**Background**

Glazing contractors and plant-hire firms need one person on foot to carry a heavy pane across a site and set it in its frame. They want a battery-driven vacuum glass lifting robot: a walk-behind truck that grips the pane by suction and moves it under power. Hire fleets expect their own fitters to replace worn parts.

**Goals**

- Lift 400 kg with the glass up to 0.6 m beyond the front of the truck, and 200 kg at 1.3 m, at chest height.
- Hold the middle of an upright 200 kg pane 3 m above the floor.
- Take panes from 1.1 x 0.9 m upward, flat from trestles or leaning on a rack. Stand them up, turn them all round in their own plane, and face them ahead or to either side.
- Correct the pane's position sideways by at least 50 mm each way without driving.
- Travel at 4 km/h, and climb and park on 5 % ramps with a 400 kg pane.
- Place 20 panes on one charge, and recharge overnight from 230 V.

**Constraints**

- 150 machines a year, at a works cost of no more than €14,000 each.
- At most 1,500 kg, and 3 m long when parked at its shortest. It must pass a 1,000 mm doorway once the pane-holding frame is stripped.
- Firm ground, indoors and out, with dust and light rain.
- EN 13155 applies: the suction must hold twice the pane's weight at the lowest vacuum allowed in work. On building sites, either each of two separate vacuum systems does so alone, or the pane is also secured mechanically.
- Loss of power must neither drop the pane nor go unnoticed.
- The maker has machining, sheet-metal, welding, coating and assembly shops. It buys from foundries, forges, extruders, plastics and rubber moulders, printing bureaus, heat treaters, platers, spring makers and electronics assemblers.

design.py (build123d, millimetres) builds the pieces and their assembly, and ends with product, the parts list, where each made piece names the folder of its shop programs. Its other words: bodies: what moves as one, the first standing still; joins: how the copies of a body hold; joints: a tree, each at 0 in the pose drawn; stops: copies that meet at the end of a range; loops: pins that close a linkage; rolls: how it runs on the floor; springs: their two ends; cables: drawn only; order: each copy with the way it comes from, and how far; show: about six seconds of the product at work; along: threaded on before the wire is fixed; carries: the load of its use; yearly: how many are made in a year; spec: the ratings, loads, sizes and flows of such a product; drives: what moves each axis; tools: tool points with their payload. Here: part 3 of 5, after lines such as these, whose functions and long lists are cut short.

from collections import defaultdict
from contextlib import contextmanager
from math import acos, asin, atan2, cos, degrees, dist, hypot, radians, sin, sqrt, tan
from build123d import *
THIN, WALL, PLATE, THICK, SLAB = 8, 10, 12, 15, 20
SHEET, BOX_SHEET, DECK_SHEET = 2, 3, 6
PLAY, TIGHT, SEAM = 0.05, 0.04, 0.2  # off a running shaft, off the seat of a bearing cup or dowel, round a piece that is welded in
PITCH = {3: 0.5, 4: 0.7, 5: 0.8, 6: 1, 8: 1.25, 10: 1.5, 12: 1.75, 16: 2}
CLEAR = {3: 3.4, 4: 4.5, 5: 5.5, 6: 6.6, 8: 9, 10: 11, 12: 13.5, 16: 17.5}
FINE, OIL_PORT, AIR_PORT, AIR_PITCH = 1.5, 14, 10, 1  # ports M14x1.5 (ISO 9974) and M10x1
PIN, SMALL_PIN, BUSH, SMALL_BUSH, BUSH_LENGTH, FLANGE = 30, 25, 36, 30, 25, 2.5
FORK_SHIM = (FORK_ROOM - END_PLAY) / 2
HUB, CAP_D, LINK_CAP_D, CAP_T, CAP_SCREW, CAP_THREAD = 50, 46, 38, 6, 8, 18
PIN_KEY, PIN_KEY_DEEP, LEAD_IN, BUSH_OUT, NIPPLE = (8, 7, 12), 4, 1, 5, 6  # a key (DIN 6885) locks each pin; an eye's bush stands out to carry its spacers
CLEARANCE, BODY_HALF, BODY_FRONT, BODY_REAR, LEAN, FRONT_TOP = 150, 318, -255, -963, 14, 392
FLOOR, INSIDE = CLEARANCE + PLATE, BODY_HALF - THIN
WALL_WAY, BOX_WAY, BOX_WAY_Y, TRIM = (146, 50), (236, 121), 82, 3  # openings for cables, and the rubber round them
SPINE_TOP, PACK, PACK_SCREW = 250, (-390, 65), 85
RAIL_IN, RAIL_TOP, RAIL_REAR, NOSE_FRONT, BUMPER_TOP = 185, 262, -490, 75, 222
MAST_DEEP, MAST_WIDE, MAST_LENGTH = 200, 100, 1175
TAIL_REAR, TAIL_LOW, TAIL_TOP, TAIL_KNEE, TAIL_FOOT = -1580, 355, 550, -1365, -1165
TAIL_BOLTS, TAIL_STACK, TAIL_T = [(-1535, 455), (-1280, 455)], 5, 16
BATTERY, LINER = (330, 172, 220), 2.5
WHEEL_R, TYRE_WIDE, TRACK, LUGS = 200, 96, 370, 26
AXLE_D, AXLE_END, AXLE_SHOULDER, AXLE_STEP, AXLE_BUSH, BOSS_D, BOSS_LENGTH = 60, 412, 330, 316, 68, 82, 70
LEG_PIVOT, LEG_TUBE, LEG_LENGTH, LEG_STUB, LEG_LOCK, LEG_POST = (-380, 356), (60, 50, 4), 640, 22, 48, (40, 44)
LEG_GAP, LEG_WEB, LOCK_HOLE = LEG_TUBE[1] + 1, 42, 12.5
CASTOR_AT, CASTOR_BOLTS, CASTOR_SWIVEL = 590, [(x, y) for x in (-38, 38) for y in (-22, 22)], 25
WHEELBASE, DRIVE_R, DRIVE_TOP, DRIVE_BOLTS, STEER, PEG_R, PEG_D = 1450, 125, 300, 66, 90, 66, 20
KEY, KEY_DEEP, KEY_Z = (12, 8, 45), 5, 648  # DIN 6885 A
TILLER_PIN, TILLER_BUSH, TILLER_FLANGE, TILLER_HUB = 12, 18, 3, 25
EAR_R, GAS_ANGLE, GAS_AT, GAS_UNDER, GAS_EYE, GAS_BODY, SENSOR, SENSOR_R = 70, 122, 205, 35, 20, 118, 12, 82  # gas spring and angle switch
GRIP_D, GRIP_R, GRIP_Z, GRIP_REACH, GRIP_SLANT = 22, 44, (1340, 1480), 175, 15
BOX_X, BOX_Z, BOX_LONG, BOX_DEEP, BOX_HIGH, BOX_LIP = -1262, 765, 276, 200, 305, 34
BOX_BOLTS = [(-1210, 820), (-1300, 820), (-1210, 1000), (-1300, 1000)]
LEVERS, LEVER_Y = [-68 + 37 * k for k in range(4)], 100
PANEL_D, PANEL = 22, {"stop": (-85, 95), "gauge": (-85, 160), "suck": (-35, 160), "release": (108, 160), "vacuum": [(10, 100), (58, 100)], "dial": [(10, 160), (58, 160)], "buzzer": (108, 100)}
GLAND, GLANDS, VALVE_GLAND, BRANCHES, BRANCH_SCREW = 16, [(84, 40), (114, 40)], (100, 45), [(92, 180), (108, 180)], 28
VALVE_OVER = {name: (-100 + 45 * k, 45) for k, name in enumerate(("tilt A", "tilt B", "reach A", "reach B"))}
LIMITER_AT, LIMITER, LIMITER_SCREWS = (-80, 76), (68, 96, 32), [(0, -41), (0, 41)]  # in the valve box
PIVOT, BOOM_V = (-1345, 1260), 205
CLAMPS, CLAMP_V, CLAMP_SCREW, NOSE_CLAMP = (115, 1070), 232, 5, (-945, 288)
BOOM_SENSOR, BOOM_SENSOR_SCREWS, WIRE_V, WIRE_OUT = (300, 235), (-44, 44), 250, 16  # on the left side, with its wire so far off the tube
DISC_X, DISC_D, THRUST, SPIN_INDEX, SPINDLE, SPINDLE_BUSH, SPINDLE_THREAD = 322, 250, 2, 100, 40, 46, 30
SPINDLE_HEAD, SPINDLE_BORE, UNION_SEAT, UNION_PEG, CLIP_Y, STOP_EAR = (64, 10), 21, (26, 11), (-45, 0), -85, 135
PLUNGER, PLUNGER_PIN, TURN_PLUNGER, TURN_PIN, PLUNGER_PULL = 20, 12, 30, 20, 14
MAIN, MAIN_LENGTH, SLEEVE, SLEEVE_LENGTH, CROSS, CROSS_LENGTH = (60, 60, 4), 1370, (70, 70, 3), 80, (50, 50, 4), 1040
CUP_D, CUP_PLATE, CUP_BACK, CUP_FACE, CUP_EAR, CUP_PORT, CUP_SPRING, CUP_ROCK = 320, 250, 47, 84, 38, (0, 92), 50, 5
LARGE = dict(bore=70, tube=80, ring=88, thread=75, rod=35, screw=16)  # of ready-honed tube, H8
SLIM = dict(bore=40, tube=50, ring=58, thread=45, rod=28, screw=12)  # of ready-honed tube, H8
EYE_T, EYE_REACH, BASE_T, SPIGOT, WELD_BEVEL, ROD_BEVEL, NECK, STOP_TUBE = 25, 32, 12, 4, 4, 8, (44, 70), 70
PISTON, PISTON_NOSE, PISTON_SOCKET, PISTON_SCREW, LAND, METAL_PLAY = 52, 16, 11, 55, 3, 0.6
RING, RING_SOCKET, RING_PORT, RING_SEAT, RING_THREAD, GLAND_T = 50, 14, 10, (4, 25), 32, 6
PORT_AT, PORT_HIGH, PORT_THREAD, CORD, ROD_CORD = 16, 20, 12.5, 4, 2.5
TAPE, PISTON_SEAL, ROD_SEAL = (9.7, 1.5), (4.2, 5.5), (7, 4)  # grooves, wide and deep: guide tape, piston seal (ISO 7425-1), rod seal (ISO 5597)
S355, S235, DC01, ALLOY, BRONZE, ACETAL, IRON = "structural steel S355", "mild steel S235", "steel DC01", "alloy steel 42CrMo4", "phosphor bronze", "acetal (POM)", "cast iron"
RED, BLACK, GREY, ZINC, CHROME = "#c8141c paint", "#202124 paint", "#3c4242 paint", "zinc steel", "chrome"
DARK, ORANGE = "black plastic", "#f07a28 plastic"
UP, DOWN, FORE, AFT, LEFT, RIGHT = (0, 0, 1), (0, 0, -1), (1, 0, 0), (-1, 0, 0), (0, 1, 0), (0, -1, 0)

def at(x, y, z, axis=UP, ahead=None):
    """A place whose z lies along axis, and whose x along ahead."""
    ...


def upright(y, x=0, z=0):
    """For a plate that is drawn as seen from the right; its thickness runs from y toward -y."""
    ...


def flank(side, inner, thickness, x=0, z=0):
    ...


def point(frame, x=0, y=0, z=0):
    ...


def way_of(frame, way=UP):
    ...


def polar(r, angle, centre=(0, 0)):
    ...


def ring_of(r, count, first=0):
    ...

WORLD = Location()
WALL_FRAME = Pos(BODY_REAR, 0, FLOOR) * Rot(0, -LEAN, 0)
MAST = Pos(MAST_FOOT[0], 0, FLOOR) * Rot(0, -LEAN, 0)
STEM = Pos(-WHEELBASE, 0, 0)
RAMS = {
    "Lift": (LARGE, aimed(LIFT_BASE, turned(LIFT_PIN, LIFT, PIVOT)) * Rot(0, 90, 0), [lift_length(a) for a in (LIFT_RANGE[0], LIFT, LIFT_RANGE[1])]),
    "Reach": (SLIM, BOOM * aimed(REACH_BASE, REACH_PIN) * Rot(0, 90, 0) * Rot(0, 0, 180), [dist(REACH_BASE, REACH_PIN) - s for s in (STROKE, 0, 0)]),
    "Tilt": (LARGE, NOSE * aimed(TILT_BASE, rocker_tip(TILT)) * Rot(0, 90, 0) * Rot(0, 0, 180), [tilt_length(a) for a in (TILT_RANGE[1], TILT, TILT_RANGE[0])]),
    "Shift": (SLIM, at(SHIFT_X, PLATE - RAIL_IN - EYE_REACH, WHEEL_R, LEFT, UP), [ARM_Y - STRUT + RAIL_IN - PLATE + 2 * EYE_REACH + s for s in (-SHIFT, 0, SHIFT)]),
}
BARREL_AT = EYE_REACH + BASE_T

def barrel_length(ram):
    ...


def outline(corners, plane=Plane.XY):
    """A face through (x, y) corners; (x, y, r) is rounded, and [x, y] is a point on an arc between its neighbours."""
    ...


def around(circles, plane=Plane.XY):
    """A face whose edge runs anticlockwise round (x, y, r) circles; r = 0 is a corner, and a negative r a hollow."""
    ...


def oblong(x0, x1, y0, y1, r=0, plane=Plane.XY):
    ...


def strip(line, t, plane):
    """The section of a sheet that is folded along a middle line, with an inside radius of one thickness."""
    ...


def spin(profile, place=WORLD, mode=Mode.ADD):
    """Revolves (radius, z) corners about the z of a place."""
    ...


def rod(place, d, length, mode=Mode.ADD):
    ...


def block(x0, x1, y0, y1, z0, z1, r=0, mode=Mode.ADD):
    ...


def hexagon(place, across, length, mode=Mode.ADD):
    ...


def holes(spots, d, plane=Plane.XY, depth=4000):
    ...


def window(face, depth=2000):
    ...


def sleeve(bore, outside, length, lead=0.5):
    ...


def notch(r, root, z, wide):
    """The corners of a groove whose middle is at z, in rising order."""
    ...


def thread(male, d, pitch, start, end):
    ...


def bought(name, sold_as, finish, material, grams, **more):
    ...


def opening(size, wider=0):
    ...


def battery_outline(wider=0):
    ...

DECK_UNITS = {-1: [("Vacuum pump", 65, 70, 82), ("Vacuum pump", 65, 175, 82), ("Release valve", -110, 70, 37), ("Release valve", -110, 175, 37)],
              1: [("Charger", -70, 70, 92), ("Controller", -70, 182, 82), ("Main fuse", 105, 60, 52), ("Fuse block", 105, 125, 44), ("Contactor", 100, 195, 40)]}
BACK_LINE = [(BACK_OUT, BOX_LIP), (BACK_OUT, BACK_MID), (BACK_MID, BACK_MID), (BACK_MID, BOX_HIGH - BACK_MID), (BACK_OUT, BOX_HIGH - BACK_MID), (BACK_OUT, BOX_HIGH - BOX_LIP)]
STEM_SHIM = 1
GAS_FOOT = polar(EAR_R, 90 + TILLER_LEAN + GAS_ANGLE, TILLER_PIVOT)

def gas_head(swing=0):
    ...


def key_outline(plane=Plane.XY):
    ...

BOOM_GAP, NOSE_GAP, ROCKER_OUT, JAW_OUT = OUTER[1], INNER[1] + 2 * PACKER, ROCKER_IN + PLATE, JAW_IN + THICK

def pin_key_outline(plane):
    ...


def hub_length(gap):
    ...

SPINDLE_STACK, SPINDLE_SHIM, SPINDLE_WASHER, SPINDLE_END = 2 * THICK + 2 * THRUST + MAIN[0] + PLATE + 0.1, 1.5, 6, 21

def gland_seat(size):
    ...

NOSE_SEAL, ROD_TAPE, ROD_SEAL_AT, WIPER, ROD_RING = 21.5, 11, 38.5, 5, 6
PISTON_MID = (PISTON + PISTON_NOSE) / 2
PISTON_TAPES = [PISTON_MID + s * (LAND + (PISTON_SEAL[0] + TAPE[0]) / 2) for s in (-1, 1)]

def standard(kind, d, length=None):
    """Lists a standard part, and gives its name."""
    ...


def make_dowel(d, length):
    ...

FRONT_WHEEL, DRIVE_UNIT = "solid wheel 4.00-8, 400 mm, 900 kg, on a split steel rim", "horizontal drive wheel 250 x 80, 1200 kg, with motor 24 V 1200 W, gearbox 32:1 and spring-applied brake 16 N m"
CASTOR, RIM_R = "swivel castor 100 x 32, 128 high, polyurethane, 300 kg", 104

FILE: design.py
@bought("Drive brake", DRIVE_UNIT, GREY, "mild steel S235", 3000)
def make_drive_brake():
    with BuildPart() as part:
        spin([(0, 162), (73, 162), (73, 200, 10), (30, 200), (28, 203), (0, 203)], upright(0))
    return part.part


@bought("Drive wheel", DRIVE_UNIT, "#3a3a38 rubber", "TPU", 7000)
def make_drive_wheel():
    with BuildPart() as part:
        spin([(0, -40), (DRIVE_R, -40, 8), (DRIVE_R, 40, 8), (25.1, 40), (25.1, -35.5), (0, -35.5)], upright(0))
    return part.part


CASTOR_HUB = polar(32, 180 - CASTOR_SWIVEL)
CASTOR_AXLE = Pos(*CASTOR_HUB, 78) * Rot(0, 0, -CASTOR_SWIVEL) * upright(0)


@bought("Castor fork", CASTOR, ZINC, S235, 900)
def make_castor_fork():
    with BuildPart() as part:
        block(-50, 50, -34, 34, 0, 4, 8)
        holes(CASTOR_BOLTS, CLEAR[8])
        rod(WORLD, 56, 22)
        for z in (-21, 18):
            extrude(CASTOR_AXLE * Pos(0, 0, z) * around([(0, 0, 14), (12, -59, 2), (52, -59, 2)]), 3)
        rod(CASTOR_AXLE * Pos(0, 0, -25), 12, 50)
        hexagon(CASTOR_AXLE * Pos(0, 0, 21), 17, 6)
    return part.part


@bought("Castor wheel", CASTOR, "#f0a030 plastic", "TPU", 700)
def make_castor_wheel():
    with BuildPart() as part:
        spin([(6, -16), (50, -16, 6), (50, 16, 6), (6, 16)], CASTOR_AXLE)
    return part.part


# Bought units: power and hydraulics

POSTS = [(BATTERY[0] / 2 - 25, y) for y in (-55, 55)]


@bought("Battery", "AGM battery 12 V 100 Ah", "#40454a plastic", "ABS", 30000)
def make_battery():
    with BuildPart() as part:
        extrude(battery_outline(), BATTERY[2])
        for x, y in POSTS:
            rod(Pos(x, y, BATTERY[2]), 18, 12)
    return part.part


@bought("Battery liner", "self-adhesive foam tape 8x4, EPDM", "black rubber", "foam", 5)
def make_battery_liner():  # drawn as squeezed
    with BuildPart() as part:
        extrude(battery_outline(LINER), THIN)
        window(battery_outline())
    return part.part


PACK_AXIS, PACK_PORTS, PACK_STUDS = 102, [(-25, 0, 167), (25, 0, 167)], [(-20, 200, 172), (20, 200, 172)]


@bought("Power pack", "hydraulic power pack 24 V 2000 W, 2 cm3, 20 MPa, with start solenoid, 10 A control fuse, relief and check valves and 10 L tank", GREY, S235, 27000)
def make_power_pack():
    with BuildPart() as part:
        block(-PACK_SCREW - 16, PACK_SCREW + 16, -28, 28, 0, 6, 5)
        holes([(-PACK_SCREW, 0), (PACK_SCREW, 0)], CLEAR[10])
        block(-62, 62, -28, 28, 0, PACK_PORTS[0][2] - 10, 3)
        spin([(0, 28), (62, 28), (62, 40), (57, 40), (57, 215), (60, 215), (60, 232, 8), (0, 232)], at(0, 0, PACK_AXIS, LEFT))
        spin([(0, 28), (60, 28), (60, 42), (97, 48, 10), (97, 362, 25), (0, 362)], at(0, 0, PACK_AXIS, RIGHT))
        rod(Pos(-20, -120, PACK_AXIS), 42, 118)
        rod(at(-40, 120, PACK_AXIS + 62, FORE), 48, 80)
        for x, y, z in PACK_PORTS + PACK_STUDS:
            rod(at(x, y, z, DOWN), 14, 30)
    return part.part


VALVE_LOW, VALVE_HIGH = 130, BOX_HIGH - 18
VALVE_UNDER = {"P": (70, 40), "T": (70, 70), "lift A": (30, 40), "lift B": (30, 70), "shift A": (-10, 40), "shift B": (-10, 70)}
VALVE_NIPPLE = BOX_HIGH + 15
VALVE_BOLTS = [(x - BOX_X, z - BOX_Z) for x, z in BOX_BOLTS[2:]]
VALVE = ("four-section directional valve 15 L/min, 25 MPa, spring-centred, with levers, 24 V solenoids, a pump switch and two direction switches on each spool, a meter-in bypass flow regulator "
         "at each port, creep valve, port relief valves, pilot-operated check valves for the side shift, and a cavity M20x1.5 from P to T in its inlet section")
DUMP, DUMP_THREAD, DUMP_LEAD = at(82, 85, 180, LEFT, DOWN), (20, 14), (42, 0, 36)


@bought("Valve bank", VALVE, GREY, IRON, 8000, threads=[*[thread(False, 8, 1.25, (x, LEVER_Y, VALVE_HIGH), (x, LEVER_Y, VALVE_HIGH - 14)) for x in LEVERS],
                                                        thread(False, DUMP_THREAD[0], FINE, point(DUMP), point(DUMP, z=-DUMP_THREAD[1] - 3))])
def make_valve_bank():
    with BuildPart() as part:
        block(-112, 104, BOX_SHEET, 85, VALVE_LOW, VALVE_HIGH - 22, 4)
        rod(DUMP * Rot(180, 0, 0), DUMP_THREAD[0], 32, Mode.SUBTRACT)
        for x in LEVERS:
            block(x - 16, x + 16, 60, LEVER_Y + 20, VALVE_LOW + 25, VALVE_HIGH, 4)
            rod(at(x, LEVER_Y, VALVE_HIGH, DOWN), 8, 14, Mode.SUBTRACT)
        for x, y in VALVE_UNDER.values():
            hexagon(at(x, y, VALVE_LOW, DOWN), 17, 18)
        for x, y in VALVE_OVER.values():
            rod(Pos(x, y, VALVE_HIGH - 22), 14, BOX_HIGH - VALVE_HIGH + 25)
            hexagon(at(x, y, VALVE_NIPPLE, DOWN), 17, 12)
        holes(VALVE_BOLTS, CLEAR[8], Plane.XZ)
        holes(VALVE_BOLTS, 20, Plane.XZ.offset(-120), 200)
    return part.part


@bought("Dump valve", "2/2 solenoid cartridge valve M20x1.5, open without power, 20 L/min, 25 MPa, coil 24 V 18 W with plug", DARK, S235, 330,
        threads=[thread(True, DUMP_THREAD[0], FINE, (0, 0, 0), (0, 0, -DUMP_THREAD[1]))])
def make_dump_valve():  # lets all the pump's oil back to the tank unless the limiter holds it shut
    d, deep = DUMP_THREAD
    with BuildPart() as part:
        spin([(0, -28), (7, -28), (7, -deep), (d / 2, -deep), (d / 2, 12), (18, 12), (18, 56, 2), (9, 56), (9, 64), (0, 64)])
        hexagon(WORLD, 24, 10)
        block(0, DUMP_LEAD[0], -13, 13, DUMP_LEAD[2] - 14, DUMP_LEAD[2] + 14, 3)
    return part.part


@bought("Valve lever", "valve hand lever M8 with knob", DARK, S235, 90, threads=[thread(True, 8, 1.25, (0, 0, 0), (0, 0, -12))])
def make_valve_lever():
    with BuildPart() as part:
        rod(Pos(0, 0, -12), 8, 120)
        hexagon(WORLD, 12, 6)
        spin([(0, -6), (7, -6, 3), (11, 52, 8), (0, 52)], Pos(0, 0, 104) * Rot(-58, 0, 0))
    return part.part


OIL_STUD, AIR_STUD = [thread(True, OIL_PORT, FINE, (0, 0, 0), (0, 0, -10))], [thread(True, AIR_PORT, AIR_PITCH, (0, 0, 0), (0, 0, -8))]
ELBOW_TIP, HOLDING_TIP, PUSH_TIP, TAP_TIP, CHECK_TIP, FILTER_TIP = (28, 0, 15), (86, 0, 11), (0, 0, 18), (0, 0, 52), (0, 0, 34), (0, 0, 52)
HOLDING_HALF, HOLDING_PORTS = 20, [(x, 34, HOLDING_TIP[2]) for x in (8, 52)]
HOLDING_GAUGES = [at(x, -HOLDING_HALF, HOLDING_TIP[2], RIGHT) for x in (18, 52)]  # base side and rod side


@bought("Elbow", "adjustable hydraulic elbow M14x1.5, 25 MPa", ZINC, S235, 70, threads=OIL_STUD)
def make_elbow():
    with BuildPart() as part:
        rod(Pos(0, 0, -10), OIL_PORT, 32)
        hexagon(WORLD, 19, 6)
        hexagon(at(0, 0, ELBOW_TIP[2], FORE), 14, ELBOW_TIP[0])
    return part.part


@bought("Holding valve", "double counterbalance valve on a banjo bolt M14x1.5, 25 MPa, pilot ratio 4.5:1, with a gauge port M10x1 on each cylinder side and emergency lowering screw", ZINC, S235, 650,
        threads=[*OIL_STUD, *[thread(False, AIR_PORT, AIR_PITCH, point(place), point(place, z=-10)) for place in HOLDING_GAUGES]])
def make_holding_valve():
    end, _, middle = HOLDING_TIP
    with BuildPart() as part:
        rod(Pos(0, 0, -10), OIL_PORT, 10)
        block(-14, end - 14, -HOLDING_HALF, HOLDING_HALF, 0, 2 * middle, 3)
        hexagon(Pos(0, 0, 2 * middle), 19, 5)
        hexagon(at(*HOLDING_TIP, AFT), 17, 14)
        for port in HOLDING_PORTS:
            hexagon(at(*port, RIGHT), 17, 14)
        for place in HOLDING_GAUGES:
            rod(place * Rot(180, 0, 0), AIR_PORT, 10, Mode.SUBTRACT)
    return part.part


@bought("Screw plug", "screw plug DIN 910 M10x1 with sealing ring", ZINC, S235, 12, threads=AIR_STUD)
def make_screw_plug():
    with BuildPart() as part:
        spin([(0, -8), (AIR_PORT / 2, -8), (AIR_PORT / 2, 0), (7, 0), (7, 3), (0, 3)])
        hexagon(WORLD, 10, 9)
    return part.part


PRESSURE_LEAD = (0, 0, 52)


@bought("Pressure sensor", "pressure transmitter M10x1, 0 to 25 MPa, proof 60 MPa, with snubber, 24 V, 4 to 20 mA, IP67, with plug", "stainless steel", "stainless steel 304", 70, threads=AIR_STUD)
def make_pressure_sensor():
    with BuildPart() as part:
        spin([(0, -8), (AIR_PORT / 2, -8), (AIR_PORT / 2, 0), (9, 0), (9, 36), (6, 40), (6, PRESSURE_LEAD[2]), (0, PRESSURE_LEAD[2])])
        hexagon(Pos(0, 0, 2), 19, 10)
    return part.part


BOOM_SENSOR_LEAD, WIRE_MOUTH = (-20, 40, 13), (50, BOOM_SENSOR[1] - WIRE_V, WIRE_OUT)


@bought("Boom sensor", "draw-wire length sensor 2000 mm with inclination sensor, two channels, 24 V, IP67, with plug, and a ball socket on its wire", DARK, "PA6-GF30", 350)
def make_boom_sensor():
    with BuildPart() as part:
        block(BOOM_SENSOR_SCREWS[0] - 8, BOOM_SENSOR_SCREWS[1] + 8, -12, 12, 0, FOOT, 5)
        block(-34, 34, -30, 30, 0, 44, 12)
        rod(at(*WIRE_MOUTH, AFT), 10, 24)
        rod(at(*BOOM_SENSOR_LEAD, RIGHT), 13, 14)
        holes([(u, 0) for u in BOOM_SENSOR_SCREWS], CLEAR[CLAMP_SCREW])
    return part.part


ANCHOR_BALL = (0, 0, 9)


@bought("Wire anchor", "ball stud DIN 71803 C8, M5", ZINC, "steel C45", 5, threads=[thread(True, CLAMP_SCREW, PITCH[CLAMP_SCREW], (0, 0, 0), (0, 0, -10))])
def make_wire_anchor():
    with BuildPart() as part:
        rod(Pos(0, 0, -10), CLAMP_SCREW, 17)
        hexagon(WORLD, 7, 3)
        with Locations(ANCHOR_BALL):
            Sphere(4)
    return part.part


LIMITER_SOCKETS = {name: (11 * (-1) ** k, 30 - 20 * (k // 2), LIMITER[2] + 12) for k, name in enumerate(("bank", "dump", "boom", "board", "base", "rod", "travel"))}


@bought("Load limiter", "load moment limiter 24 V, two channels, for two pressure sensors and a length and angle sensor, with eight switch inputs, an isolated permit input, "
        "three separate potential-free contacts 3 A and keyed plugs, IP67", GREY, "PA6-GF30", 300)
def make_load_limiter():
    wide, high, deep = LIMITER
    with BuildPart() as part:
        block(-wide / 2, wide / 2, -high / 2, high / 2, 0, deep, 6)
        for socket in LIMITER_SOCKETS.values():
            rod(at(*socket, DOWN), 14, socket[2] - deep)
        holes(LIMITER_SCREWS, CLEAR[4])
    return part.part


def wiper(size):
    with BuildPart() as part:
        spin([(size["rod"] / 2 + 1, 0), (size["rod"] / 2 + 4, 0), (size["rod"] / 2 + 4, WIPER), (size["rod"] / 2 + 1, WIPER + 2), (size["rod"] / 2, WIPER + 2)])
    return part.part


@bought("Large wiper", "rod wiper 35x43x5, metal case", "black rubber", "rubber NBR", 8)
def make_large_wiper():
    return wiper(LARGE)


@bought("Slim wiper", "rod wiper 28x36x5, metal case", "black rubber", "rubber NBR", 6)
def make_slim_wiper():
    return wiper(SLIM)


def flat_ring(bore, outside, t):
    with BuildPart() as part:
        rod(WORLD, outside, t)
        holes([(0, 0)], bore)
    return part.part


def piston_seal(size):
    """Drawn at its free size; the barrel squeezes it by an eighth."""
    (wide, deep), r = PISTON_SEAL, size["bore"] / 2
    with BuildPart() as part:
        spin([(r - deep, 0.1 - wide / 2), (r - 0.3, 0.1 - wide / 2), (r + 0.7, -1), (r + 0.7, 1), (r - 0.3, wide / 2 - 0.1), (r - deep, wide / 2 - 0.1)])
    return part.part


@bought("Large piston seal", "double-acting piston seal 70x59x4.2, polyurethane on an NBR ring, 40 MPa", "#2858a0 rubber", "TPU", 6)
def make_large_piston_seal():
    return piston_seal(LARGE)


@bought("Slim piston seal", "double-acting piston seal 40x29x4.2, polyurethane on an NBR ring, 40 MPa", "#2858a0 rubber", "TPU", 3)
def make_slim_piston_seal():
    return piston_seal(SLIM)


def rod_seal(size):
    r, half, deep = size["rod"] / 2, ROD_SEAL[0] / 2 - 0.4, ROD_SEAL[1]
    with BuildPart() as part:
        spin([(r - 0.4, -half), (r + 0.8, -half), (r + deep / 2, 0), (r + deep - 0.8, -half), (r + deep + 0.4, -half), (r + deep, half), (r + 0.1, half)])
    return part.part


@bought("Large rod seal", "U-cup rod seal 35x43x6.2, polyurethane, 40 MPa", "#2858a0 rubber", "TPU", 3)
def make_large_rod_seal():
    return rod_seal(LARGE)


@bought("Slim rod seal", "U-cup rod seal 28x36x6.2, polyurethane, 40 MPa", "#2858a0 rubber", "TPU", 2)
def make_slim_rod_seal():
    return rod_seal(SLIM)


GUIDE_TAPE = "guide tape 9.5x1.5, PTFE with bronze, cut for "


def guide_tape(bore):
    """Cut from the roll and laid round its groove, with a gap between its ends."""
    with BuildPart() as part:
        rod(Pos(0, 0, (SEAM - TAPE[0]) / 2), bore + 2 * TAPE[1], TAPE[0] - SEAM)
        holes([(0, 0)], bore)
        window(oblong(0, bore, -1.5, 1.5))
    return part.part


@bought("Large piston guide", GUIDE_TAPE + "a 70 bore", "#70503a plastic", "PTFE", 9, flexible=True)
def make_large_piston_guide():
    return guide_tape(LARGE["bore"] - 2 * (TAPE[1] + PLAY))


@bought("Slim piston guide", GUIDE_TAPE + "a 40 bore", "#70503a plastic", "PTFE", 5, flexible=True)
def make_slim_piston_guide():
    return guide_tape(SLIM["bore"] - 2 * (TAPE[1] + PLAY))


@bought("Large rod guide", GUIDE_TAPE + "a 35 rod", "#70503a plastic", "PTFE", 5, flexible=True)
def make_large_rod_guide():
    return guide_tape(LARGE["rod"] + 2 * PLAY)


@bought("Slim rod guide", GUIDE_TAPE + "a 28 rod", "#70503a plastic", "PTFE", 4, flexible=True)
def make_slim_rod_guide():
    return guide_tape(SLIM["rod"] + 2 * PLAY)


FOOT = 4
FEET = {name: half for units in DECK_UNITS.values() for name, _, _, half in units}


def foot(name, half_wide):
    block(-FEET[name] - 8, FEET[name] + 8, -half_wide, half_wide, 0, FOOT, 4)
    holes([(-FEET[name], 0), (FEET[name], 0)], CLEAR[5])


@bought("Charger", "battery charger 230 V to 24 V 15 A, with overcharge cut-off", "aluminium", "aluminium 6063-T6", 2200)
def make_charger():
    with BuildPart() as part:
        foot("Charger", 45)
        block(-82, 82, -48, 48, 0, 48, 3)
        with GridLocations(1, 12, 1, 8):
            with Locations((0, 0, 52)):
                Box(150, 3, 8)
    return part.part


CONTROLLER_STUDS = {"B+": (56, 36, 56), "B-": (56, 12, 56), "M+": (56, -12, 56), "M-": (56, -36, 56), "plug": (-40, 0, 56)}


@bought("Controller", "traction controller 24 V 150 A with brake and contactor outputs", DARK, "aluminium A380", 1200)
def make_controller():
    with BuildPart() as part:
        foot("Controller", 48)
        block(-72, 72, -48, 48, 0, 44, 6)
        for x, y, z in CONTROLLER_STUDS.values():
            rod(at(x, y, z, DOWN), 16, 14)
        block(-48, -32, -36, 36, 44, 56, 3)
    return part.part


FUSE_STUDS, CONTACTOR_STUDS = [(-30, 0, 34), (30, 0, 34)], [(-16, 0, 66), (16, 0, 66)]


@bought("Main fuse", "fuse holder with ANL fuse 175 A", DARK, "bakelite", 150)
def make_main_fuse():
    with BuildPart() as part:
        foot("Main fuse", 16)
        block(-43, 43, -16, 16, 0, 20, 3)
        block(-22, 22, -10, 10, 20, 27)
        for x, y, z in FUSE_STUDS:
            rod(at(x, y, z, DOWN), 13, 16)
    return part.part


BLADE_STUDS = {"charge in": (24, -10, 26), "charge out": (-24, -10, 26), "control in": (24, 10, 26), "control out": (-24, 10, 26), "minus": (0, 0, 26)}


@bought("Fuse block", "blade fuse block 32 V with minus stud, fuses 20 A and 15 A", DARK, "PA6-GF30", 70)
def make_fuse_block():
    with BuildPart() as part:
        foot("Fuse block", 14)
        block(-34, 34, -18, 18, 0, 18, 3)
        for x, y, z in BLADE_STUDS.values():
            rod(at(x, y, z, DOWN), 9, 10)
    return part.part


EARTH_LUG, EARTH_TIP = 0.8, (0, 22, 3)


@bought("Earth lug", "ring terminal M6 for 1.5 mm2, toothed", "nickel", "copper", 2)
def make_earth_lug():
    with BuildPart() as part:
        rod(WORLD, 12, EARTH_LUG)
        block(-2.5, 2.5, 0, 12, 0, EARTH_LUG)
        block(-2.5, 2.5, 10, EARTH_TIP[1], 0, 5.5, 1)
        holes([(0, 0)], 6.4)
    return part.part


@bought("Contactor", "main contactor 24 V 200 A", DARK, "bakelite", 650)
def make_contactor():
    with BuildPart() as part:
        foot("Contactor", 22)
        rod(WORLD, 48, 36)
        block(-30, 30, -24, 24, 36, 56, 4)
        for x, y, z in CONTACTOR_STUDS:
            rod(at(x, y, z, DOWN), 13, 12)
    return part.part


# Bought units: vacuum

PUMP_PORT, PUMP_LEAD, RELEASE_PORT, RELEASE_LEAD, RELEASE_OUT = (82, 0, 84), (-70, 0, 36), (30, 0, 24), (0, -40, 18), (-22, 0, 72)


@bought("Vacuum pump", "diaphragm vacuum pump 24 V 60 W, 30 L/min, -85 kPa, on rubber feet", "aluminium", "aluminium A380", 1900)
def make_vacuum_pump():
    with BuildPart() as part:
        foot("Vacuum pump", 30)
        rod(at(PUMP_LEAD[0], 0, PUMP_LEAD[2], FORE), 60, 80)
        block(8, 70, -31, 31, 0, 68, 8)
        rod(Pos(39, 0, 68), 70, 8)
        block(6, 72, -33, 33, 76, 92, 12)
        for x, y in ring_of(35, 4, 45):
            rod(Pos(39 + x, y, 92), 8, 3)
        rod(at(*PUMP_PORT, AFT), 12, 14)
    return part.part


@bought("Release valve", "3/2 solenoid valve for vacuum 24 V 6 W, open to the tank without power, on its port block", DARK, "aluminium 6061-T6", 420, threads=[thread(False, AIR_PORT, AIR_PITCH, RELEASE_OUT, (RELEASE_OUT[0] + 10, *RELEASE_OUT[1:]))])
def make_release_valve():
    with BuildPart() as part:
        foot("Release valve", 14)
        block(-22, 22, -16, 16, 0, RELEASE_OUT[2] + 12, 2)
        rod(at(*RELEASE_LEAD, LEFT), 26, 28)
        rod(at(*RELEASE_PORT, AFT), 13, 14)
        rod(at(*RELEASE_OUT, FORE), AIR_PORT, 10, Mode.SUBTRACT)
    return part.part


@bought("Filter", "vacuum line filter and water trap M10x1 with element, gasket and bowl", "clear", "PC", 70, threads=AIR_STUD)
def make_filter():  # the air passes level through its head, and the bowl hangs under it
    with BuildPart() as part:
        rod(Pos(0, 0, -8), AIR_PORT, 8)
        block(-15, 15, -15, 15, 0, 36, 3)
        rod(at(*FILTER_TIP, DOWN), 13, 16)
        spin([(0, 15), (14, 15), (14, 48, 8), (0, 48)], at(0, 0, 18, FORE))
    return part.part


BRANCH_RUN, BRANCH_HALF, BRANCH_PORTS = 22, 22, [(x, 0, 40) for x in (-8, 8)]


@bought("Hose branch", "push-in manifold, 8 mm through, two 4 mm branches", DARK, "PBT-GF30", 20)
def make_hose_branch():  # feeds a circuit's switch and gauge
    with BuildPart() as part:
        block(-BRANCH_SCREW - 6, 14, -6, 6, 0, FOOT, 2)
        block(-14, 14, -3, 3, 0, BRANCH_RUN)
        rod(at(-BRANCH_HALF, 0, BRANCH_RUN, FORE), 14, 2 * BRANCH_HALF)
        for port in BRANCH_PORTS:
            rod(at(*port, DOWN), 9, port[2] - BRANCH_RUN)
        holes([(-BRANCH_SCREW, 0)], CLEAR[4])
    return part.part


UNION = "rotary union for vacuum, two passages, with a 26 mm socket and two hose tails in its shaft, push-in ports 8 mm and a torque lug"
UNION_NECK, UNION_PORTS, UNION_TAILS, UNION_TAIL, UNION_WAY = 18, [(38, 0, z) for z in (29, 43)], [(0, s * 5.5) for s in (-1, 1)], 16, 4
UNION_COLLAR, UNION_SCREW = 42, 5
UNION_SCREWS = [Rot(0, 0, a) * at((UNION_SEAT[0] - PLAY) / 2, 0, UNION_SEAT[1] / 2, FORE) for a in (45, 135)]


@bought("Union shaft", UNION, "steel", "stainless steel 304", 220, threads=[thread(False, UNION_SCREW, PITCH[UNION_SCREW], point(place), point(place, z=8)) for place in UNION_SCREWS])
def make_union_shaft():  # the hoses are pushed onto its tails outside the spindle; then it is pushed home without turning, and two set screws hold it
    floor = UNION_SEAT[1]
    grooves = [corner for _, _, z in UNION_PORTS for corner in notch(12, 10, z, UNION_WAY + 1)]
    with BuildPart() as part:
        spin([(UNION_SEAT[0] / 2 + 0.5, 0), (UNION_COLLAR / 2, 0), (UNION_COLLAR / 2, UNION_NECK - 0.5), (12, UNION_NECK - 0.5), *grooves, (12, 48), (15, 48), (15, 51), (0, 51),
              (0, floor), (UNION_SEAT[0] / 2, floor), (UNION_SEAT[0] / 2, 0.5)])
        for place in UNION_SCREWS:
            rod(place * Pos(0, 0, -1), UNION_SCREW, 12, Mode.SUBTRACT)
        for (x, y), (_, _, z) in zip(UNION_TAILS, UNION_PORTS):
            tail = at(x, y, floor, DOWN)
            spin([(0, 0), (2.8, 0), (2.8, 6), (3.2, 6), (2.8, 11), (3.2, 11), (2.5, UNION_TAIL), (0, UNION_TAIL)], tail)
            rod(tail * Pos(0, 0, UNION_TAIL) * Rot(180, 0, 0), UNION_WAY, z - floor + UNION_TAIL + UNION_WAY / 2 + 1, Mode.SUBTRACT)
            rod(at(x, y, z, (0, y, 0)), UNION_WAY - 0.5, 10, Mode.SUBTRACT)
    return part.part


@bought("Union body", UNION, "aluminium", "aluminium 6061-T6", 170)
def make_union_body():  # its seals between the passages are left out
    with BuildPart() as part:
        extrude(around([(0, 0, 20), (*UNION_PEG, 9)], Plane.XY.offset(UNION_NECK)), FOOT)
        for port in UNION_PORTS:
            rod(at(*port, AFT), 13, 20)
        rod(Pos(0, 0, UNION_NECK), 50, 36)
        spin([(0, 0), (12.05, 0), (12.05, 47.9), (15.1, 47.9), (15.1, 51.1), (0, 51.1)], mode=Mode.SUBTRACT)
        for port in UNION_PORTS:
            rod(at(*port, AFT), 5, port[0], Mode.SUBTRACT)
        holes([UNION_PEG], CLEAR[8])
    return part.part


def air_fitting(d, length):
    rod(Pos(0, 0, -8), AIR_PORT, 8)
    hexagon(WORLD, 14, 6)
    rod(WORLD, d, length)
    holes([(0, 0)], 5)


@bought("Push fitting", "push-in fitting M10x1, sealant on its thread, for 8 mm hose", "nickel", "brass C360", 14, threads=AIR_STUD)
def make_push_fitting():
    with BuildPart() as part:
        air_fitting(13, PUSH_TIP[2])
    return part.part


@bought("Small fitting", "push-in fitting M10x1, sealant on its thread, for 6 mm hose", "nickel", "brass C360", 12, threads=AIR_STUD)
def make_small_fitting():
    with BuildPart() as part:
        air_fitting(11, PUSH_TIP[2])
    return part.part


@bought("Check valve", "vacuum check valve M10x1 for 8 mm hose", "brass", "brass C360", 35, threads=AIR_STUD)
def make_check_valve():
    with BuildPart() as part:
        air_fitting(16, CHECK_TIP[2])
    return part.part


@bought("Cup tap", "mini ball valve M10x1, sealant on its thread, for 6 mm hose", "nickel", "brass C360", 60, threads=AIR_STUD)
def make_cup_tap():
    with BuildPart() as part:
        air_fitting(15, TAP_TIP[2])
        rod(at(5, 0, 28, FORE), 9, 12)
        block(15, 19, -5, 5, 14, 46, 1)
    return part.part


def edge_trim(size, t):
    with BuildPart() as part:
        for z, high, wider in ((-2, 2, 4), (0, t, 0), (t, 2, 4)):
            extrude(Pos(0, 0, z) * opening(size, wider), high)
        window(opening(size, -TRIM))
    return part.part


@bought("Wall grommet", "rubber grommet strip for 10 mm plate", "black rubber", "rubber EPDM", 30)
def make_wall_grommet():
    return edge_trim(WALL_WAY, WALL)


@bought("Box grommet", "rubber grommet strip for 3 mm sheet", "black rubber", "rubber EPDM", 35)
def make_box_grommet():
    return edge_trim(BOX_WAY, BOX_SHEET)


@bought("Box gasket", "self-adhesive foam strip 3x3, EPDM", "black rubber", "foam", 2)
def make_box_gasket():  # drawn as squeezed
    with BuildPart() as part:
        extrude(strip(BACK_LINE, BOX_SHEET, Plane.YZ), SHEET)
    return part.part


CLAMP_Y, CLAMP_HIGH, CLAMP_HOSES = 26, 35, 13


@bought("Hose clamp", "twin clamp for 8 mm hose or cable, on a stand-off", ZINC, "PP", 60)
def make_hose_clamp():
    with BuildPart() as part:
        block(-16, 16, -24, 24, 0, CLAMP_HIGH, 3)
        holes([(0, 0)], CLEAR[CLAMP_SCREW])
        holes([(s * CLAMP_HOSES, CLAMP_Y) for s in (-1, 1)], 8.2, Plane.YZ)
    return part.part


CLIP_HIGH, CLIP_HOSES = 44, [(y, 36) for y in (-9, 9)]


@bought("Hose clip", "narrow twin clamp for 8 mm hose, on a stand-off", DARK, "PP", 20)
def make_hose_clip():
    with BuildPart() as part:
        block(-9, 9, -16, 16, 0, CLIP_HIGH, 3)
        holes([(0, 0)], CLEAR[CLAMP_SCREW])
        holes(CLIP_HOSES, 8.2, Plane.YZ)
    return part.part


# Bought units: controls and locks

def panel_thread(start=0):
    return [thread(True, PANEL_D, 1, (0, 0, start), (0, 0, -20))]


PANEL_DEEP = 44


def panel_unit(profile):
    spin([(0, -PANEL_DEEP), (10, -PANEL_DEEP), (10, -20), (PANEL_D / 2, -20), (PANEL_D / 2, 0), *profile])


@bought("Stop button", "emergency stop button 22 mm, 24 V 6 A, pull to release", "#d8201c plastic", "PC", 60, threads=panel_thread())
def make_stop_button():
    with BuildPart() as part:
        panel_unit([(15, 0), (15, 12), (9, 14), (9, 24), (21, 24), (21, 38, 9), (0, 38)])
    return part.part


@bought("Push button", "push button 22 mm, 24 V 6 A, two break contacts, IP66", "#2c8c3c plastic", "PC", 30, threads=panel_thread())
def make_push_button():
    with BuildPart() as part:
        panel_unit([(15, 0), (15, 8), (12, 9), (11, 11), (0, 11)])
    return part.part


@bought("Release button", "push button 22 mm in a guard collar, 24 V 6 A, two make contacts, IP66", "#f0c020 plastic", "PC", 45, threads=panel_thread())
def make_release_button():  # it lies 13 under its collar's rim
    with BuildPart() as part:
        panel_unit([(18, 0), (18, 24), (15, 24), (14, 8), (12, 9), (11, 11), (0, 11)])
    return part.part


@bought("Buzzer", "panel buzzer with lamp 22 mm, 6 to 28 V, 20 mA", "#d8201c plastic", "PC", 25, threads=panel_thread())
def make_buzzer():
    with BuildPart() as part:
        panel_unit([(15, 0), (14, 13, 3), (0, 13)])
    return part.part


@bought("Battery gauge", "battery gauge 24 V for a 22 mm hole", DARK, "PC", 40, threads=panel_thread())
def make_battery_gauge():
    with BuildPart() as part:
        panel_unit([(20, 0), (20, 8), (17, 8), (17, 7), (0, 7)])
    return part.part


@bought("Vacuum switch", "digital vacuum switch 24 V with kPa display and 4 mm port, two outputs: one on at -70 and off at -75 kPa, one on from -65 kPa to full vacuum", "white plastic", "PC", 70, threads=panel_thread())
def make_vacuum_switch():
    with BuildPart() as part:
        panel_unit([(12, 0), (12, 2), (0, 2)])
        block(-17, 17, -17, 17, 0, 12, 2)
        block(-13, 13, -4, 13, 11, 12, 1, Mode.SUBTRACT)
    return part.part


@bought("Vacuum gauge", "mechanical vacuum gauge 40 mm for a 22 mm hole, 4 mm port, with a 24 V contact that is closed from 0 to -65 kPa", "white plastic", "PC", 80, threads=panel_thread())
def make_vacuum_gauge():
    with BuildPart() as part:
        panel_unit([(21, 0), (21, 20, 2), (18, 20), (18, 18), (0, 18)])
    return part.part


@bought("Master switch", "battery isolator 24 V 200 A for a 22 mm hole", "#d8201c plastic", "PA6-GF30", 200, threads=panel_thread())
def make_master_switch():
    with BuildPart() as part:
        panel_unit([(24, 0), (24, 12), (10, 14), (10, 24), (0, 24)])
        block(-28, 28, -5, 5, 22, 40, 4)
    return part.part


@bought("Charge inlet", "mains inlet 230 V 10 A with earth, fuse and cap, IP67, for a 22 mm hole", DARK, "PA6-GF30", 40, threads=panel_thread())
def make_charge_inlet():
    with BuildPart() as part:
        panel_unit([(17, 0), (17, 22, 3), (0, 22)])
    return part.part


@bought("Panel nut", "ring nut M22x1", DARK, "PA6", 4, threads=[thread(False, PANEL_D, 1, (0, 0, 0), (0, 0, 6))])
def make_panel_nut():
    with BuildPart() as part:
        hexagon(WORLD, 27, 6)
        holes([(0, 0)], PANEL_D)
    return part.part


TILLER_HEAD = "tiller head 24 V with butterfly throttle, dead-man switch and belly button"


@bought("Tiller head", TILLER_HEAD, DARK, "PA6-GF30", 900, threads=[thread(False, 6, 1, (16.5, 0, -50), (-10, 0, -50))])
def make_tiller_head():
    with BuildPart() as part:
        block(-42, 38, -48, 48, 0, 52, 14)
        block(-16.8, 16.8, -16.8, 16.8, -70, 0, 4)
        rod(at(-10, 0, -50, FORE), 6, 30, Mode.SUBTRACT)
    return part.part


@bought("Butterfly", TILLER_HEAD, ORANGE, "PA6-GF30", 60)
def make_butterfly():
    with BuildPart() as part:
        spin([(0, 0), (24, 0), (22, 26, 4), (12, 30), (0, 30)])
        extrude(outline([(-34, 6, 3), (34, 6, 3), (46, 46, 6), (0, 28), (-46, 46, 6)], Plane.XZ), 6, both=True)
    return part.part


@bought("Belly button", TILLER_HEAD, "#c02838 plastic", "PA6-GF30", 60)
def make_belly_button():
    with BuildPart() as part:
        extrude(outline([(-40, 0), (30, 0), (24, 18, 8), (-40, 22, 12)], Plane.XZ), 44, both=True)
    return part.part


PENDANT_DROP, PENDANT_Y = 205, -155
PENDANT = "pendant station 24 V, emergency stop and four two-way hold-to-run rockers with a creep step, with cable sleeve and hanging hook"


@bought("Pendant", PENDANT, "#f0603c plastic", "ABS", 600)
def make_pendant():
    with BuildPart() as part:
        block(-28, 28, -36, 36, -PENDANT_DROP - 205, -PENDANT_DROP, 12)
        spin([(0, 0), (10, 0), (10, 12), (17, 12), (17, 24, 7), (0, 24)], at(26, 0, -PENDANT_DROP - 30, FORE))
        for k in range(len(RAMS)):
            extrude(Pos(26, 0, -PENDANT_DROP - 76 - 34 * k) * oblong(-22, 22, -11, 11, 10, Plane.YZ), 7)
    return part.part


@bought("Pendant hook", PENDANT, DARK, "PA6", 50)
def make_pendant_hook():
    r = GRIP_D / 2
    with BuildPart() as part:
        spin([(0, -PENDANT_DROP), (11, -PENDANT_DROP), (7, 70 - PENDANT_DROP), (3.5, 72 - PENDANT_DROP), (3.5, -50), (0, -50)])
        extrude(outline([(3, -52), (3, -44), (-r, -34), (-r, 0), [0, r], (r, 0), (r, -8), (r + 4, -8), (r + 4, 0), [0, r + 4], (-r - 4, 0), (-r - 4, -37), (-3, -47), (-3, -52)], Plane.XZ), 4, both=True)
    return part.part


INDEX = "spring index plunger M20x1.5 with rest position, hardened pin 12 mm, stroke 14 mm"
TURN_INDEX = "spring index plunger M30x1.5 with rest position, hardened pin 20 mm, stroke 14 mm"


def plunger_body(d, pin):
    with BuildPart() as part:
        rod(Pos(0, 0, -THICK), d, THICK + 24)
        hexagon(WORLD, 1.2 * d, 10)
        rod(Pos(0, 0, -THICK), pin + 0.1, 50, Mode.SUBTRACT)
        rod(WORLD, pin + 4, PLUNGER_PULL + 4, Mode.SUBTRACT)
    return part.part


def plunger_pin(pin, reach):
    r = pin / 2
    with BuildPart() as part:
        spin([(0, -reach), (r - 1, -reach), (r, 2 - reach), (r, 0), (r + 1.8, 0), (r + 1.8, 4), (r, 4), (r, 24), (r + 4, 24), (r + 4, 32), (r + 9, 36), (r + 9, 44, 4), (0, 44)])
    return part.part


@bought("Plunger body", INDEX, "blackened steel", S235, 70, threads=[thread(True, PLUNGER, FINE, (0, 0, 0), (0, 0, -THICK))])
def make_plunger_body():
    return plunger_body(PLUNGER, PLUNGER_PIN)


@bought("Plunger pin", INDEX, DARK, "steel C45", 70)
def make_plunger_pin():
    return plunger_pin(PLUNGER_PIN, 28)


@bought("Turn plunger body", TURN_INDEX, "blackened steel", S235, 130, threads=[thread(True, TURN_PLUNGER, FINE, (0, 0, 0), (0, 0, -THICK))])
def make_turn_plunger_body():
    return plunger_body(TURN_PLUNGER, TURN_PIN)


@bought("Turn plunger pin", TURN_INDEX, DARK, "steel C45", 160)
def make_turn_plunger_pin():
    return plunger_pin(TURN_PIN, 30)


LEG_PIN, LEG_RING = 90, (0, 0, 31)


@bought("Leg pin", "ball-lock pin 12x81 with ring handle and lanyard", "stainless steel", "stainless steel 420", 110)
def make_leg_pin():  # its balls spring out under the lower lug, and are drawn pressed in
    with BuildPart() as part:
        spin([(0, -LEG_PIN), (4.5, -LEG_PIN), (6, 3 - LEG_PIN), (6, 0), (10, 0), (10, 3), (7, 5), (7, 20), (4, 20), (4, 25), (0, 25)])
        with Locations(at(*LEG_RING, LEFT)):
            Torus(16, 1.5)
    return part.part


@bought("Spindle shim", "shim pack 30x40, 1.5 in leaves of 0.1 to 0.5", "steel", "spring steel", 6)
def make_spindle_shim():  # picked to leave the frame 0.1 of end play
    return flat_ring(30.2, 39.9, SPINDLE_SHIM)


@bought("Stem shim", "shim pack DIN 988 28x40, 1 in leaves of 0.1 to 0.5", "steel", "spring steel", 5)
def make_stem_shim():  # picked so that the steering has no play with its cap screwed tight
    return flat_ring(28, 39.9, STEM_SHIM)


FORK_SHIMS = "shim pack DIN 988 {}, stainless, 1.8 in leaves of 0.1 to 1"  # each is picked to centre its part and leave the end play; all are drawn at the middle size


@bought("Large shim", FORK_SHIMS.format("30x42"), "stainless steel", "stainless steel 304", 10)
def make_large_shim():
    return flat_ring(PIN + SEAM, 42, FORK_SHIM)


@bought("Small shim", FORK_SHIMS.format("25x35"), "stainless steel", "stainless steel 304", 7)
def make_small_shim():
    return flat_ring(SMALL_PIN + SEAM, 35, FORK_SHIM)


@bought("Tiller shim", FORK_SHIMS.format("12x18"), "stainless steel", "stainless steel 304", 2)
def make_tiller_shim():
    return flat_ring(TILLER_PIN + SEAM, 18, FORK_SHIM)


SPINDLE_NUT = 11


@bought("Spindle nut", "self-locking slotted nut GUK 6, M30x1.5", ZINC, "steel C45", 70, threads=[thread(False, SPINDLE_THREAD, FINE, (0, 0, 0), (0, 0, SPINDLE_NUT))])
def make_spindle_nut():
    with BuildPart() as part:
        sleeve(SPINDLE_THREAD, 45, SPINDLE_NUT)
        with PolarLocations(22.5, 4):
            Box(4, 5, 3 * SPINDLE_NUT, mode=Mode.SUBTRACT)
    return part.part


CUP_SHOULDER, CUP_NUT, SHOULDER_THREAD = 80, CUP_EAR + 3.3, 16


def shoulder_thread(length):
    return [thread(True, 10, PITCH[10], (0, 0, -length), (0, 0, -length - SHOULDER_THREAD))]


def shoulder_screw(length):
    with BuildPart() as part:
        spin([(0, -length - SHOULDER_THREAD), (5, -length - SHOULDER_THREAD), (5, -length), (6, -length), (6, 0), (9, 0), (9, 8), (8, 9), (0, 9)])
        hexagon(Pos(0, 0, 4), 6, 6, Mode.SUBTRACT)
    return part.part


@bought("Cup screw", "shoulder screw ISO 7379 12x80, M10", "blackened steel", ALLOY, 95, threads=shoulder_thread(CUP_SHOULDER))
def make_cup_screw():
    return shoulder_screw(CUP_SHOULDER)


@bought("Tiller screw", "shoulder screw ISO 7379 12x80, M10", "blackened steel", ALLOY, 95, threads=shoulder_thread(CUP_SHOULDER))
def make_tiller_screw():
    return shoulder_screw(CUP_SHOULDER)


TILLER_WASHER = 2


@bought("Tiller washer", "small washer ISO 7092 12, 13x20x2", ZINC, S235, 3)
def make_tiller_washer():
    return flat_ring(13, 20, TILLER_WASHER)


@bought("Sleeve screw", "shoulder screw ISO 7379 12x70, M10", "blackened steel", ALLOY, 86, threads=shoulder_thread(SLEEVE[1]))
def make_sleeve_screw():
    return shoulder_screw(SLEEVE[1])

@bought("Spring screw", "shoulder screw ISO 7379 8x20, M6", "blackened steel", ALLOY, 15, threads=[thread(True, 6, PITCH[6], (0, 0, -GAS_EYE), (0, 0, -GAS_EYE - 11))])
def make_spring_screw():
    with BuildPart() as part:
        spin([(0, -GAS_EYE - 11), (3, -GAS_EYE - 11), (3, -GAS_EYE), (4, -GAS_EYE), (4, 0), (6.5, 0), (6.5, 5.5), (0, 5.5)])
        hexagon(Pos(0, 0, 2.5), 4, 4, Mode.SUBTRACT)
    return part.part


GAS_SPRING, GAS_LENGTH = "gas spring 8/19, 500 N, 250 long, stroke 60, with bushed eyes", dist(GAS_FOOT, gas_head())


def gas_eye(z):
    rod(at(0, (SEAM - GAS_EYE) / 2, z, LEFT), 18, GAS_EYE - SEAM)
    holes([(0, z)], 8.1, Plane.XZ)


@bought("Gas spring rod", GAS_SPRING, "blackened steel", "steel C45", 70)
def make_gas_spring_rod():
    top = GAS_LENGTH - GAS_BODY + 22
    with BuildPart() as part:
        spin([(0, 0), (4, 0), (4, top - 6), (7.45, top - 6), (7.45, top), (0, top)])
        gas_eye(0)
    return part.part


@bought("Gas spring body", GAS_SPRING, BLACK, S235, 120)
def make_gas_spring_body():
    low = GAS_LENGTH - GAS_BODY
    with BuildPart() as part:
        spin([(4.05, low), (9.5, low, 2), (9.5, GAS_LENGTH - 18, 2), (5, GAS_LENGTH - 18), (5, GAS_LENGTH), (0, GAS_LENGTH), (0, low + 76), (7.5, low + 76), (7.5, low + 10), (4.05, low + 10)])
        gas_eye(GAS_LENGTH)
    return part.part


SENSOR_LENGTH = 45


@bought("Tiller switch", "inductive proximity switch M12x1, 24 V, 4 mm, IP67", "nickel", "brass C360", 25, threads=[thread(True, SENSOR, 1, (0, 0, 0), (0, 0, SENSOR_LENGTH - 8))])
def make_tiller_switch():  # it sees the tiller's foot in the middle of its swing only
    with BuildPart() as part:
        spin([(0, 0), (SENSOR / 2, 0), (SENSOR / 2, SENSOR_LENGTH - 8), (4, SENSOR_LENGTH - 8), (4, SENSOR_LENGTH), (0, SENSOR_LENGTH)])
    return part.part


@bought("Pin key", "parallel key DIN 6885 AB 8x7x12", "steel", "steel C45", 5)
def make_pin_key():
    with BuildPart() as part:
        extrude(pin_key_outline(Plane((0, 0, 0), x_dir=UP, z_dir=FORE)), PIN_KEY[1])
    return part.part


@bought("Tiller peg", "hardened dowel ISO 8734 10x80", "steel", "bearing steel 100Cr6", 49)
def make_tiller_peg():
    return make_dowel(10, 80)


@bought("Stem key", "parallel key DIN 6885 A 12x8x45", "steel", "steel C45", 32)
def make_stem_key():
    with BuildPart() as part:
        extrude(key_outline(), KEY[1])
    return part.part


@bought("Star knob", "star knob DIN 6336 M10, 50 mm", DARK, "PA6-GF30", 45, threads=[thread(False, 10, 1.5, (0, 0, 0), (0, 0, 26))])
def make_star_knob():
    with BuildPart() as part:
        spin([(5, 0), (11, 0), (11, 12), (25, 14), (25, 26, 4), (5, 26)])
        holes(ring_of(29, 7), 16)
    return part.part


CLAMP_STUD = 25


@bought("Clamp knob", "star knob DIN 6336 with stud M10x25, 50 mm", DARK, "PA6-GF30", 63, threads=[thread(True, 10, 1.5, (0, 0, 0), (0, 0, -CLAMP_STUD))])
def make_clamp_knob():  # its tip bears on the main bar and takes the sleeve's play
    with BuildPart() as part:
        spin([(0, -CLAMP_STUD), (4, -CLAMP_STUD), (5, 1 - CLAMP_STUD), (5, 0), (11, 0), (11, 12), (25, 14), (25, 26, 4), (0, 26)])
        holes(ring_of(29, 7), 16)
    return part.part


@bought("Bar plug", "ribbed tube plug 60x60", "#c8141c plastic", "LDPE", 20)
def make_bar_plug():
    half = MAIN[0] / 2
    with BuildPart() as part:
        block(-half, half, -half, half, 0, 4, 2 * MAIN[2])
        block(MAIN[2] - half, half - MAIN[2], MAIN[2] - half, half - MAIN[2], -16, 0, MAIN[2])
    return part.part


# Assembly, in the order of the work

places, bodies, joins, order, open_steps = defaultdict(list), defaultdict(list), [], [], []


def copy_of(piece, place, body):
    places[piece].append(place)
    bodies[body].append(f"{piece}-{len(places[piece])}")
    return bodies[body][-1]


def put(names, way, travel):
    (open_steps[-1] if open_steps else order).append({"put": names, "from": [round(v, 6) for v in way], "travel": travel})


def fit(piece, place, body, way=None, travel=120, **joined):
    """Puts a copy in, from a way or else along its own z, and joins it: weld=[copies], press=[copies] and so on."""
    name = copy_of(piece, place, body)
    put([name], way or way_of(place), travel)
    joins.extend([name, other, kind] for kind, others in joined.items() for other in others)
    return name


def fit_unit(parts, way, travel=120):
    names = [copy_of(*part) for part in parts]
    put(names, way, travel)
    return names


@contextmanager
def aside(name, way, travel=0, path=None):
    """What is fitted inside this block is built on the bench, and then goes in as one."""
    open_steps.append([])
    yield
    steps = open_steps.pop()
    into = open_steps[-1] if open_steps else order
    into.append({"group": name, "steps": steps})
    into.append({"put": ["@" + name], "path": path} if path else {"put": ["@" + name], "from": [round(v, 6) for v in way], "travel": travel})


def screw(kind, d, length, place, body):
    return fit(standard(kind, d, length), place, body, travel=length + 15)


def outward(side, y, x=0, z=0):
    return at(x, side * y, z, (0, side, 0))


def cap(place, body, piece="Pin cap"):
    name = fit(piece, place, body, travel=20)
    screw("Sunk screw", CAP_SCREW, 20, place * Pos(0, 0, CAP_T), body)
    return name


def shims(piece, frame, spot, gap, body, way):
    """A pack on each side of a fork, slid in edgewise before its pin."""
    for side in (-1, 1):
        fit(piece, frame * outward(side, gap / 2 - FORK_SHIM, *spot), body, way_of(frame, way), 150)


def pin(piece, d, frame, spot, width, body, shim_way, plate=PLATE):
    shims("Large shim" if d == PIN else "Small shim", frame, spot, width - 2 * plate, body, shim_way)
    place = frame * upright(0, *spot) * Rot(0, 0, 180)
    fit(piece, place, body, travel=width + 10)
    fit("Pin key", place * Pos(d / 2 - PIN_KEY_DEEP, 0, width / 2), body, travel=20)
    for side in (-1, 1):
        cap(frame * outward(side, width / 2, *spot), body, "Link cap" if piece == "Link pin" else "Pin cap")


def hub(piece, frame, spot, gap, body, plates):
    return fit(piece, frame * upright(hub_length(gap) / 2, *spot), body, weld=plates)


def bushes(frame, spot, gap, body, seat):
    return [fit("Flanged bush", frame * outward(side, hub_length(gap) / 2, *spot), body, travel=40, press=[seat]) for side in (-1, 1)]


def hose_clamp(place, body):
    fit("Hose clamp", place, body, travel=20)
    screw("Cap screw", CLAMP_SCREW, 40, place * Pos(0, 0, CLAMP_HIGH), body)


rams, oil_ports = {}, {}


def ram_eye(place, way, body, stem, spacers):
    """An eye on a cylinder's base or rod, with its bush and spacers."""
    piece, bush = {None: ("Ram eye", "Eye bush"), "Cheek spacer": ("Ram eye", "Reach bush"), "Nose spacer": ("Ram eye", "Reach bush")}.get(spacers, ("Large eye", "Large bush"))
    lug = fit(piece, place, body, way, weld=stem)
    bush = fit(bush, place * Pos(0, 0, -BUSH_OUT * bool(spacers)), body, press=[lug])
    for end in (Rot(180, 0, 0), Pos(0, 0, EYE_T)) if spacers else ():
        fit(spacers, place * end, body, travel=20, press=[bush])


def build_ram(ram, barrel_body, rod_body, spacers=None):
    """A cylinder on the bench; spacers: those of its base's and its rod's eye."""
    size, frame, (shut, drawn, _) = RAMS[ram]
    kind, along, back = "Large" if size is LARGE else "Slim", way_of(frame), way_of(frame, DOWN)
    ring_at, piston_at = BARREL_AT + barrel_length(ram), BARREL_AT + SPIGOT + drawn - shut
    rod_at = piston_at + PISTON - PISTON_SOCKET
    on = lambda z: frame * Pos(0, 0, z)
    shell = fit(f"{ram} barrel", on(BARREL_AT), barrel_body)
    base = fit(f"{kind} base", on(EYE_REACH), barrel_body, back, weld=[shell])
    ring = fit(f"{kind} ring", on(ring_at), barrel_body, weld=[shell])
    bosses = [frame * at(size[part] / 2, 0, z, FORE, UP) for part, z in (("tube", BARREL_AT + PORT_AT), ("ring", ring_at + RING_PORT))]
    for place, seat in zip(bosses, (shell, ring)):
        fit("Port boss", place, barrel_body, weld=[seat])
    if spacers:
        ram_eye(frame * at(0, -EYE_T / 2, 0, LEFT, UP), back, barrel_body, [base], spacers[0])
    else:
        fit("Shift foot", on(EYE_REACH - PLATE), barrel_body, back, weld=[base])
    with aside(f"{ram} piston and rod", along, ring_at + RING - piston_at + 20):
        bar = fit(f"{ram} rod", on(rod_at), rod_body)
        neck = [fit("Rod neck", on(drawn - EYE_REACH - NECK[1]), rod_body, weld=[bar])] if ram == "Lift" else []
        if spacers:
            ram_eye(frame * at(0, -EYE_T / 2, drawn, LEFT, DOWN), along, rod_body, [bar, *neck], spacers[1])
        with aside(f"{ram} gland", back, ring_at - piston_at + 30):
            head = fit(f"{kind} gland", on(ring_at), barrel_body)
            fit(standard("Seal", gland_seat(size) - 2 * CORD + 1, CORD), on(ring_at + NOSE_SEAL), barrel_body, back, 30)
            fit(f"{kind} rod guide", on(ring_at + ROD_TAPE), barrel_body, back, 30)
            fit(f"{kind} rod seal", on(ring_at + ROD_SEAL_AT), barrel_body, travel=30)
            fit(f"{kind} wiper", on(ring_at + RING + GLAND_T - WIPER), barrel_body, travel=20, press=[head])
        stop = fit("Stop tube", on(piston_at + PISTON), rod_body, back) if ram == "Reach" else None
        fit(standard("Seal", size["rod"] - 4, ROD_CORD), on(rod_at + ROD_RING), rod_body, back, 20)
        with aside(f"{ram} piston", back, 40):
            plug = fit(f"{kind} piston", on(piston_at), rod_body)
            fit(f"{kind} piston seal", on(piston_at + PISTON_MID), rod_body, along, 40)
            for z, way in zip(PISTON_TAPES, (back, along)):
                fit(f"{kind} piston guide", on(piston_at + z), rod_body, way, 40)
        screw("Cap screw", size["screw"], PISTON_SCREW, frame * at(0, 0, piston_at + size["screw"] + 1, DOWN), rod_body)
    for k, (place, angle) in enumerate(zip(bosses, (0, 180) if spacers else (90, 90))):
        oil_ports[ram, k] = place * Pos(0, 0, PORT_HIGH) * Rot(0, 0, angle)
        fit("Holding valve" if spacers and k == 0 else "Elbow", oil_ports[ram, k], barrel_body, travel=30)
    gauges = [oil_ports[ram, 0] * place for place in HOLDING_GAUGES if spacers]
    for place in gauges:
        fit("Pressure sensor" if ram == "Lift" else "Screw plug", place, barrel_body, travel=20)
    rams[ram] = dict(barrel=shell, rod=bar, body=barrel_body, gauges=gauges, stops=([plug, base], [stop or plug, head]))


SIDES = (-1, 1)
sideways = lambda side: (0, side, 0)

# The chassis is one weldment (MAG fillets).
floor = fit("Floor", Pos(0, 0, CLEARANCE), "frame")
rear_wall = fit("Rear wall", WALL_FRAME * at(0, 0, 0, FORE), "frame", UP, weld=[floor])
mast = fit("Mast", MAST, "frame", weld=[floor, rear_wall])
fit("Mast cap", MAST * Pos(0, 0, MAST_LENGTH), "frame", weld=[mast])
mast_hub = hub("Mast hub", WORLD, PIVOT, BOOM_GAP, "frame", [mast])
spines = [fit("Spine", flank(s, BOOM_GAP / 2, PLATE), "frame", UP, 600, weld=[floor, rear_wall]) for s in SIDES]
rails = [fit("Nose rail", flank(s, RAIL_IN, THICK), "frame", UP, 200, weld=[floor]) for s in SIDES]
front_wall = fit("Front wall", at(BODY_FRONT - WALL, 0, 0, FORE), "frame", UP, 200, weld=[floor, *rails, *spines])
fit("Bumper", at(NOSE_FRONT, 0, 0, FORE), "frame", weld=rails)
fit("Pack plate", Pos(PACK[0], PACK[1] - 20, SPINE_TOP), "frame", weld=spines)
BOSSES = {s: at(0, s * (RAIL_IN + THICK + 10 - BOSS_LENGTH), WHEEL_R, sideways(s), (1, 0, 1)) for s in SIDES}
bosses = [fit("Axle boss", BOSSES[s], "frame", weld=[rail]) for s, rail in zip(SIDES, rails)]
tails = [fit("Tail plate", flank(s, MAST_WIDE / 2, TAIL_T), "frame", sideways(s), 400, weld=[mast, rear_wall]) for s in SIDES]
with aside("steering head", DOWN, 300):
    lower_bridge = fit("Lower bridge", STEM * Pos(0, 0, TAIL_LOW - PLATE), "frame")
    steering_tube = fit("Steering tube", STEM * Pos(0, 0, TAIL_LOW), "frame", weld=[lower_bridge])
joins += [[lower_bridge, tail, "weld"] for tail in tails]
fit("Upper bridge", STEM * Pos(0, 0, TAIL_TOP), "frame", weld=[steering_tube, *tails])
crosswise = lambda s, z: at(LEG_PIVOT[0] + LEG_WEB + (0 if s > 0 else WALL), 0, z, (s, 0, 0), sideways(s))
gussets = [fit("Leg gusset", crosswise(s, FLOOR), "frame", UP, weld=[floor, rail]) for s, rail in zip(SIDES, rails)]
side_plates = [fit("Side plate", flank(s, INSIDE, THIN), "frame", sideways(s), weld=[floor, rear_wall, front_wall, gusset]) for s, gusset in zip(SIDES, gussets)]
LEG_Z = CLEARANCE + THICK + (LEG_GAP - LEG_TUBE[1]) / 2
LEG_TOP = CLEARANCE + 2 * THICK + LEG_GAP
on_leg = lambda s, x=0, y=0, z=0: Pos(LEG_PIVOT[0] + x, s * (LEG_PIVOT[1] + y), z)
leg_posts = {}
for s, plate in zip(SIDES, side_plates):
    lying = lambda z: on_leg(s, z=z) if s > 0 else on_leg(s, z=z + THICK) * Rot(180, 0, 0)
    low = fit("Leg lug", lying(CLEARANCE), "frame", sideways(s), weld=[plate])
    leg_posts[s] = fit("Leg post", on_leg(s, *LEG_POST, CLEARANCE + THICK), "frame", weld=[low])
    web = fit("Leg web", crosswise(s, CLEARANCE + THICK), "frame", UP, weld=[low, plate])
    fit("Leg lug", lying(LEG_TOP - THICK), "frame", sideways(s), weld=[plate, web, leg_posts[s]])

# Each weldment is bored and coated before anything is fitted to it. Axle, steering and pads are greased; screws and glands without a lock nut or washer get thread locker.
bushes(WORLD, PIVOT, BOOM_GAP, "frame", mast_hub)
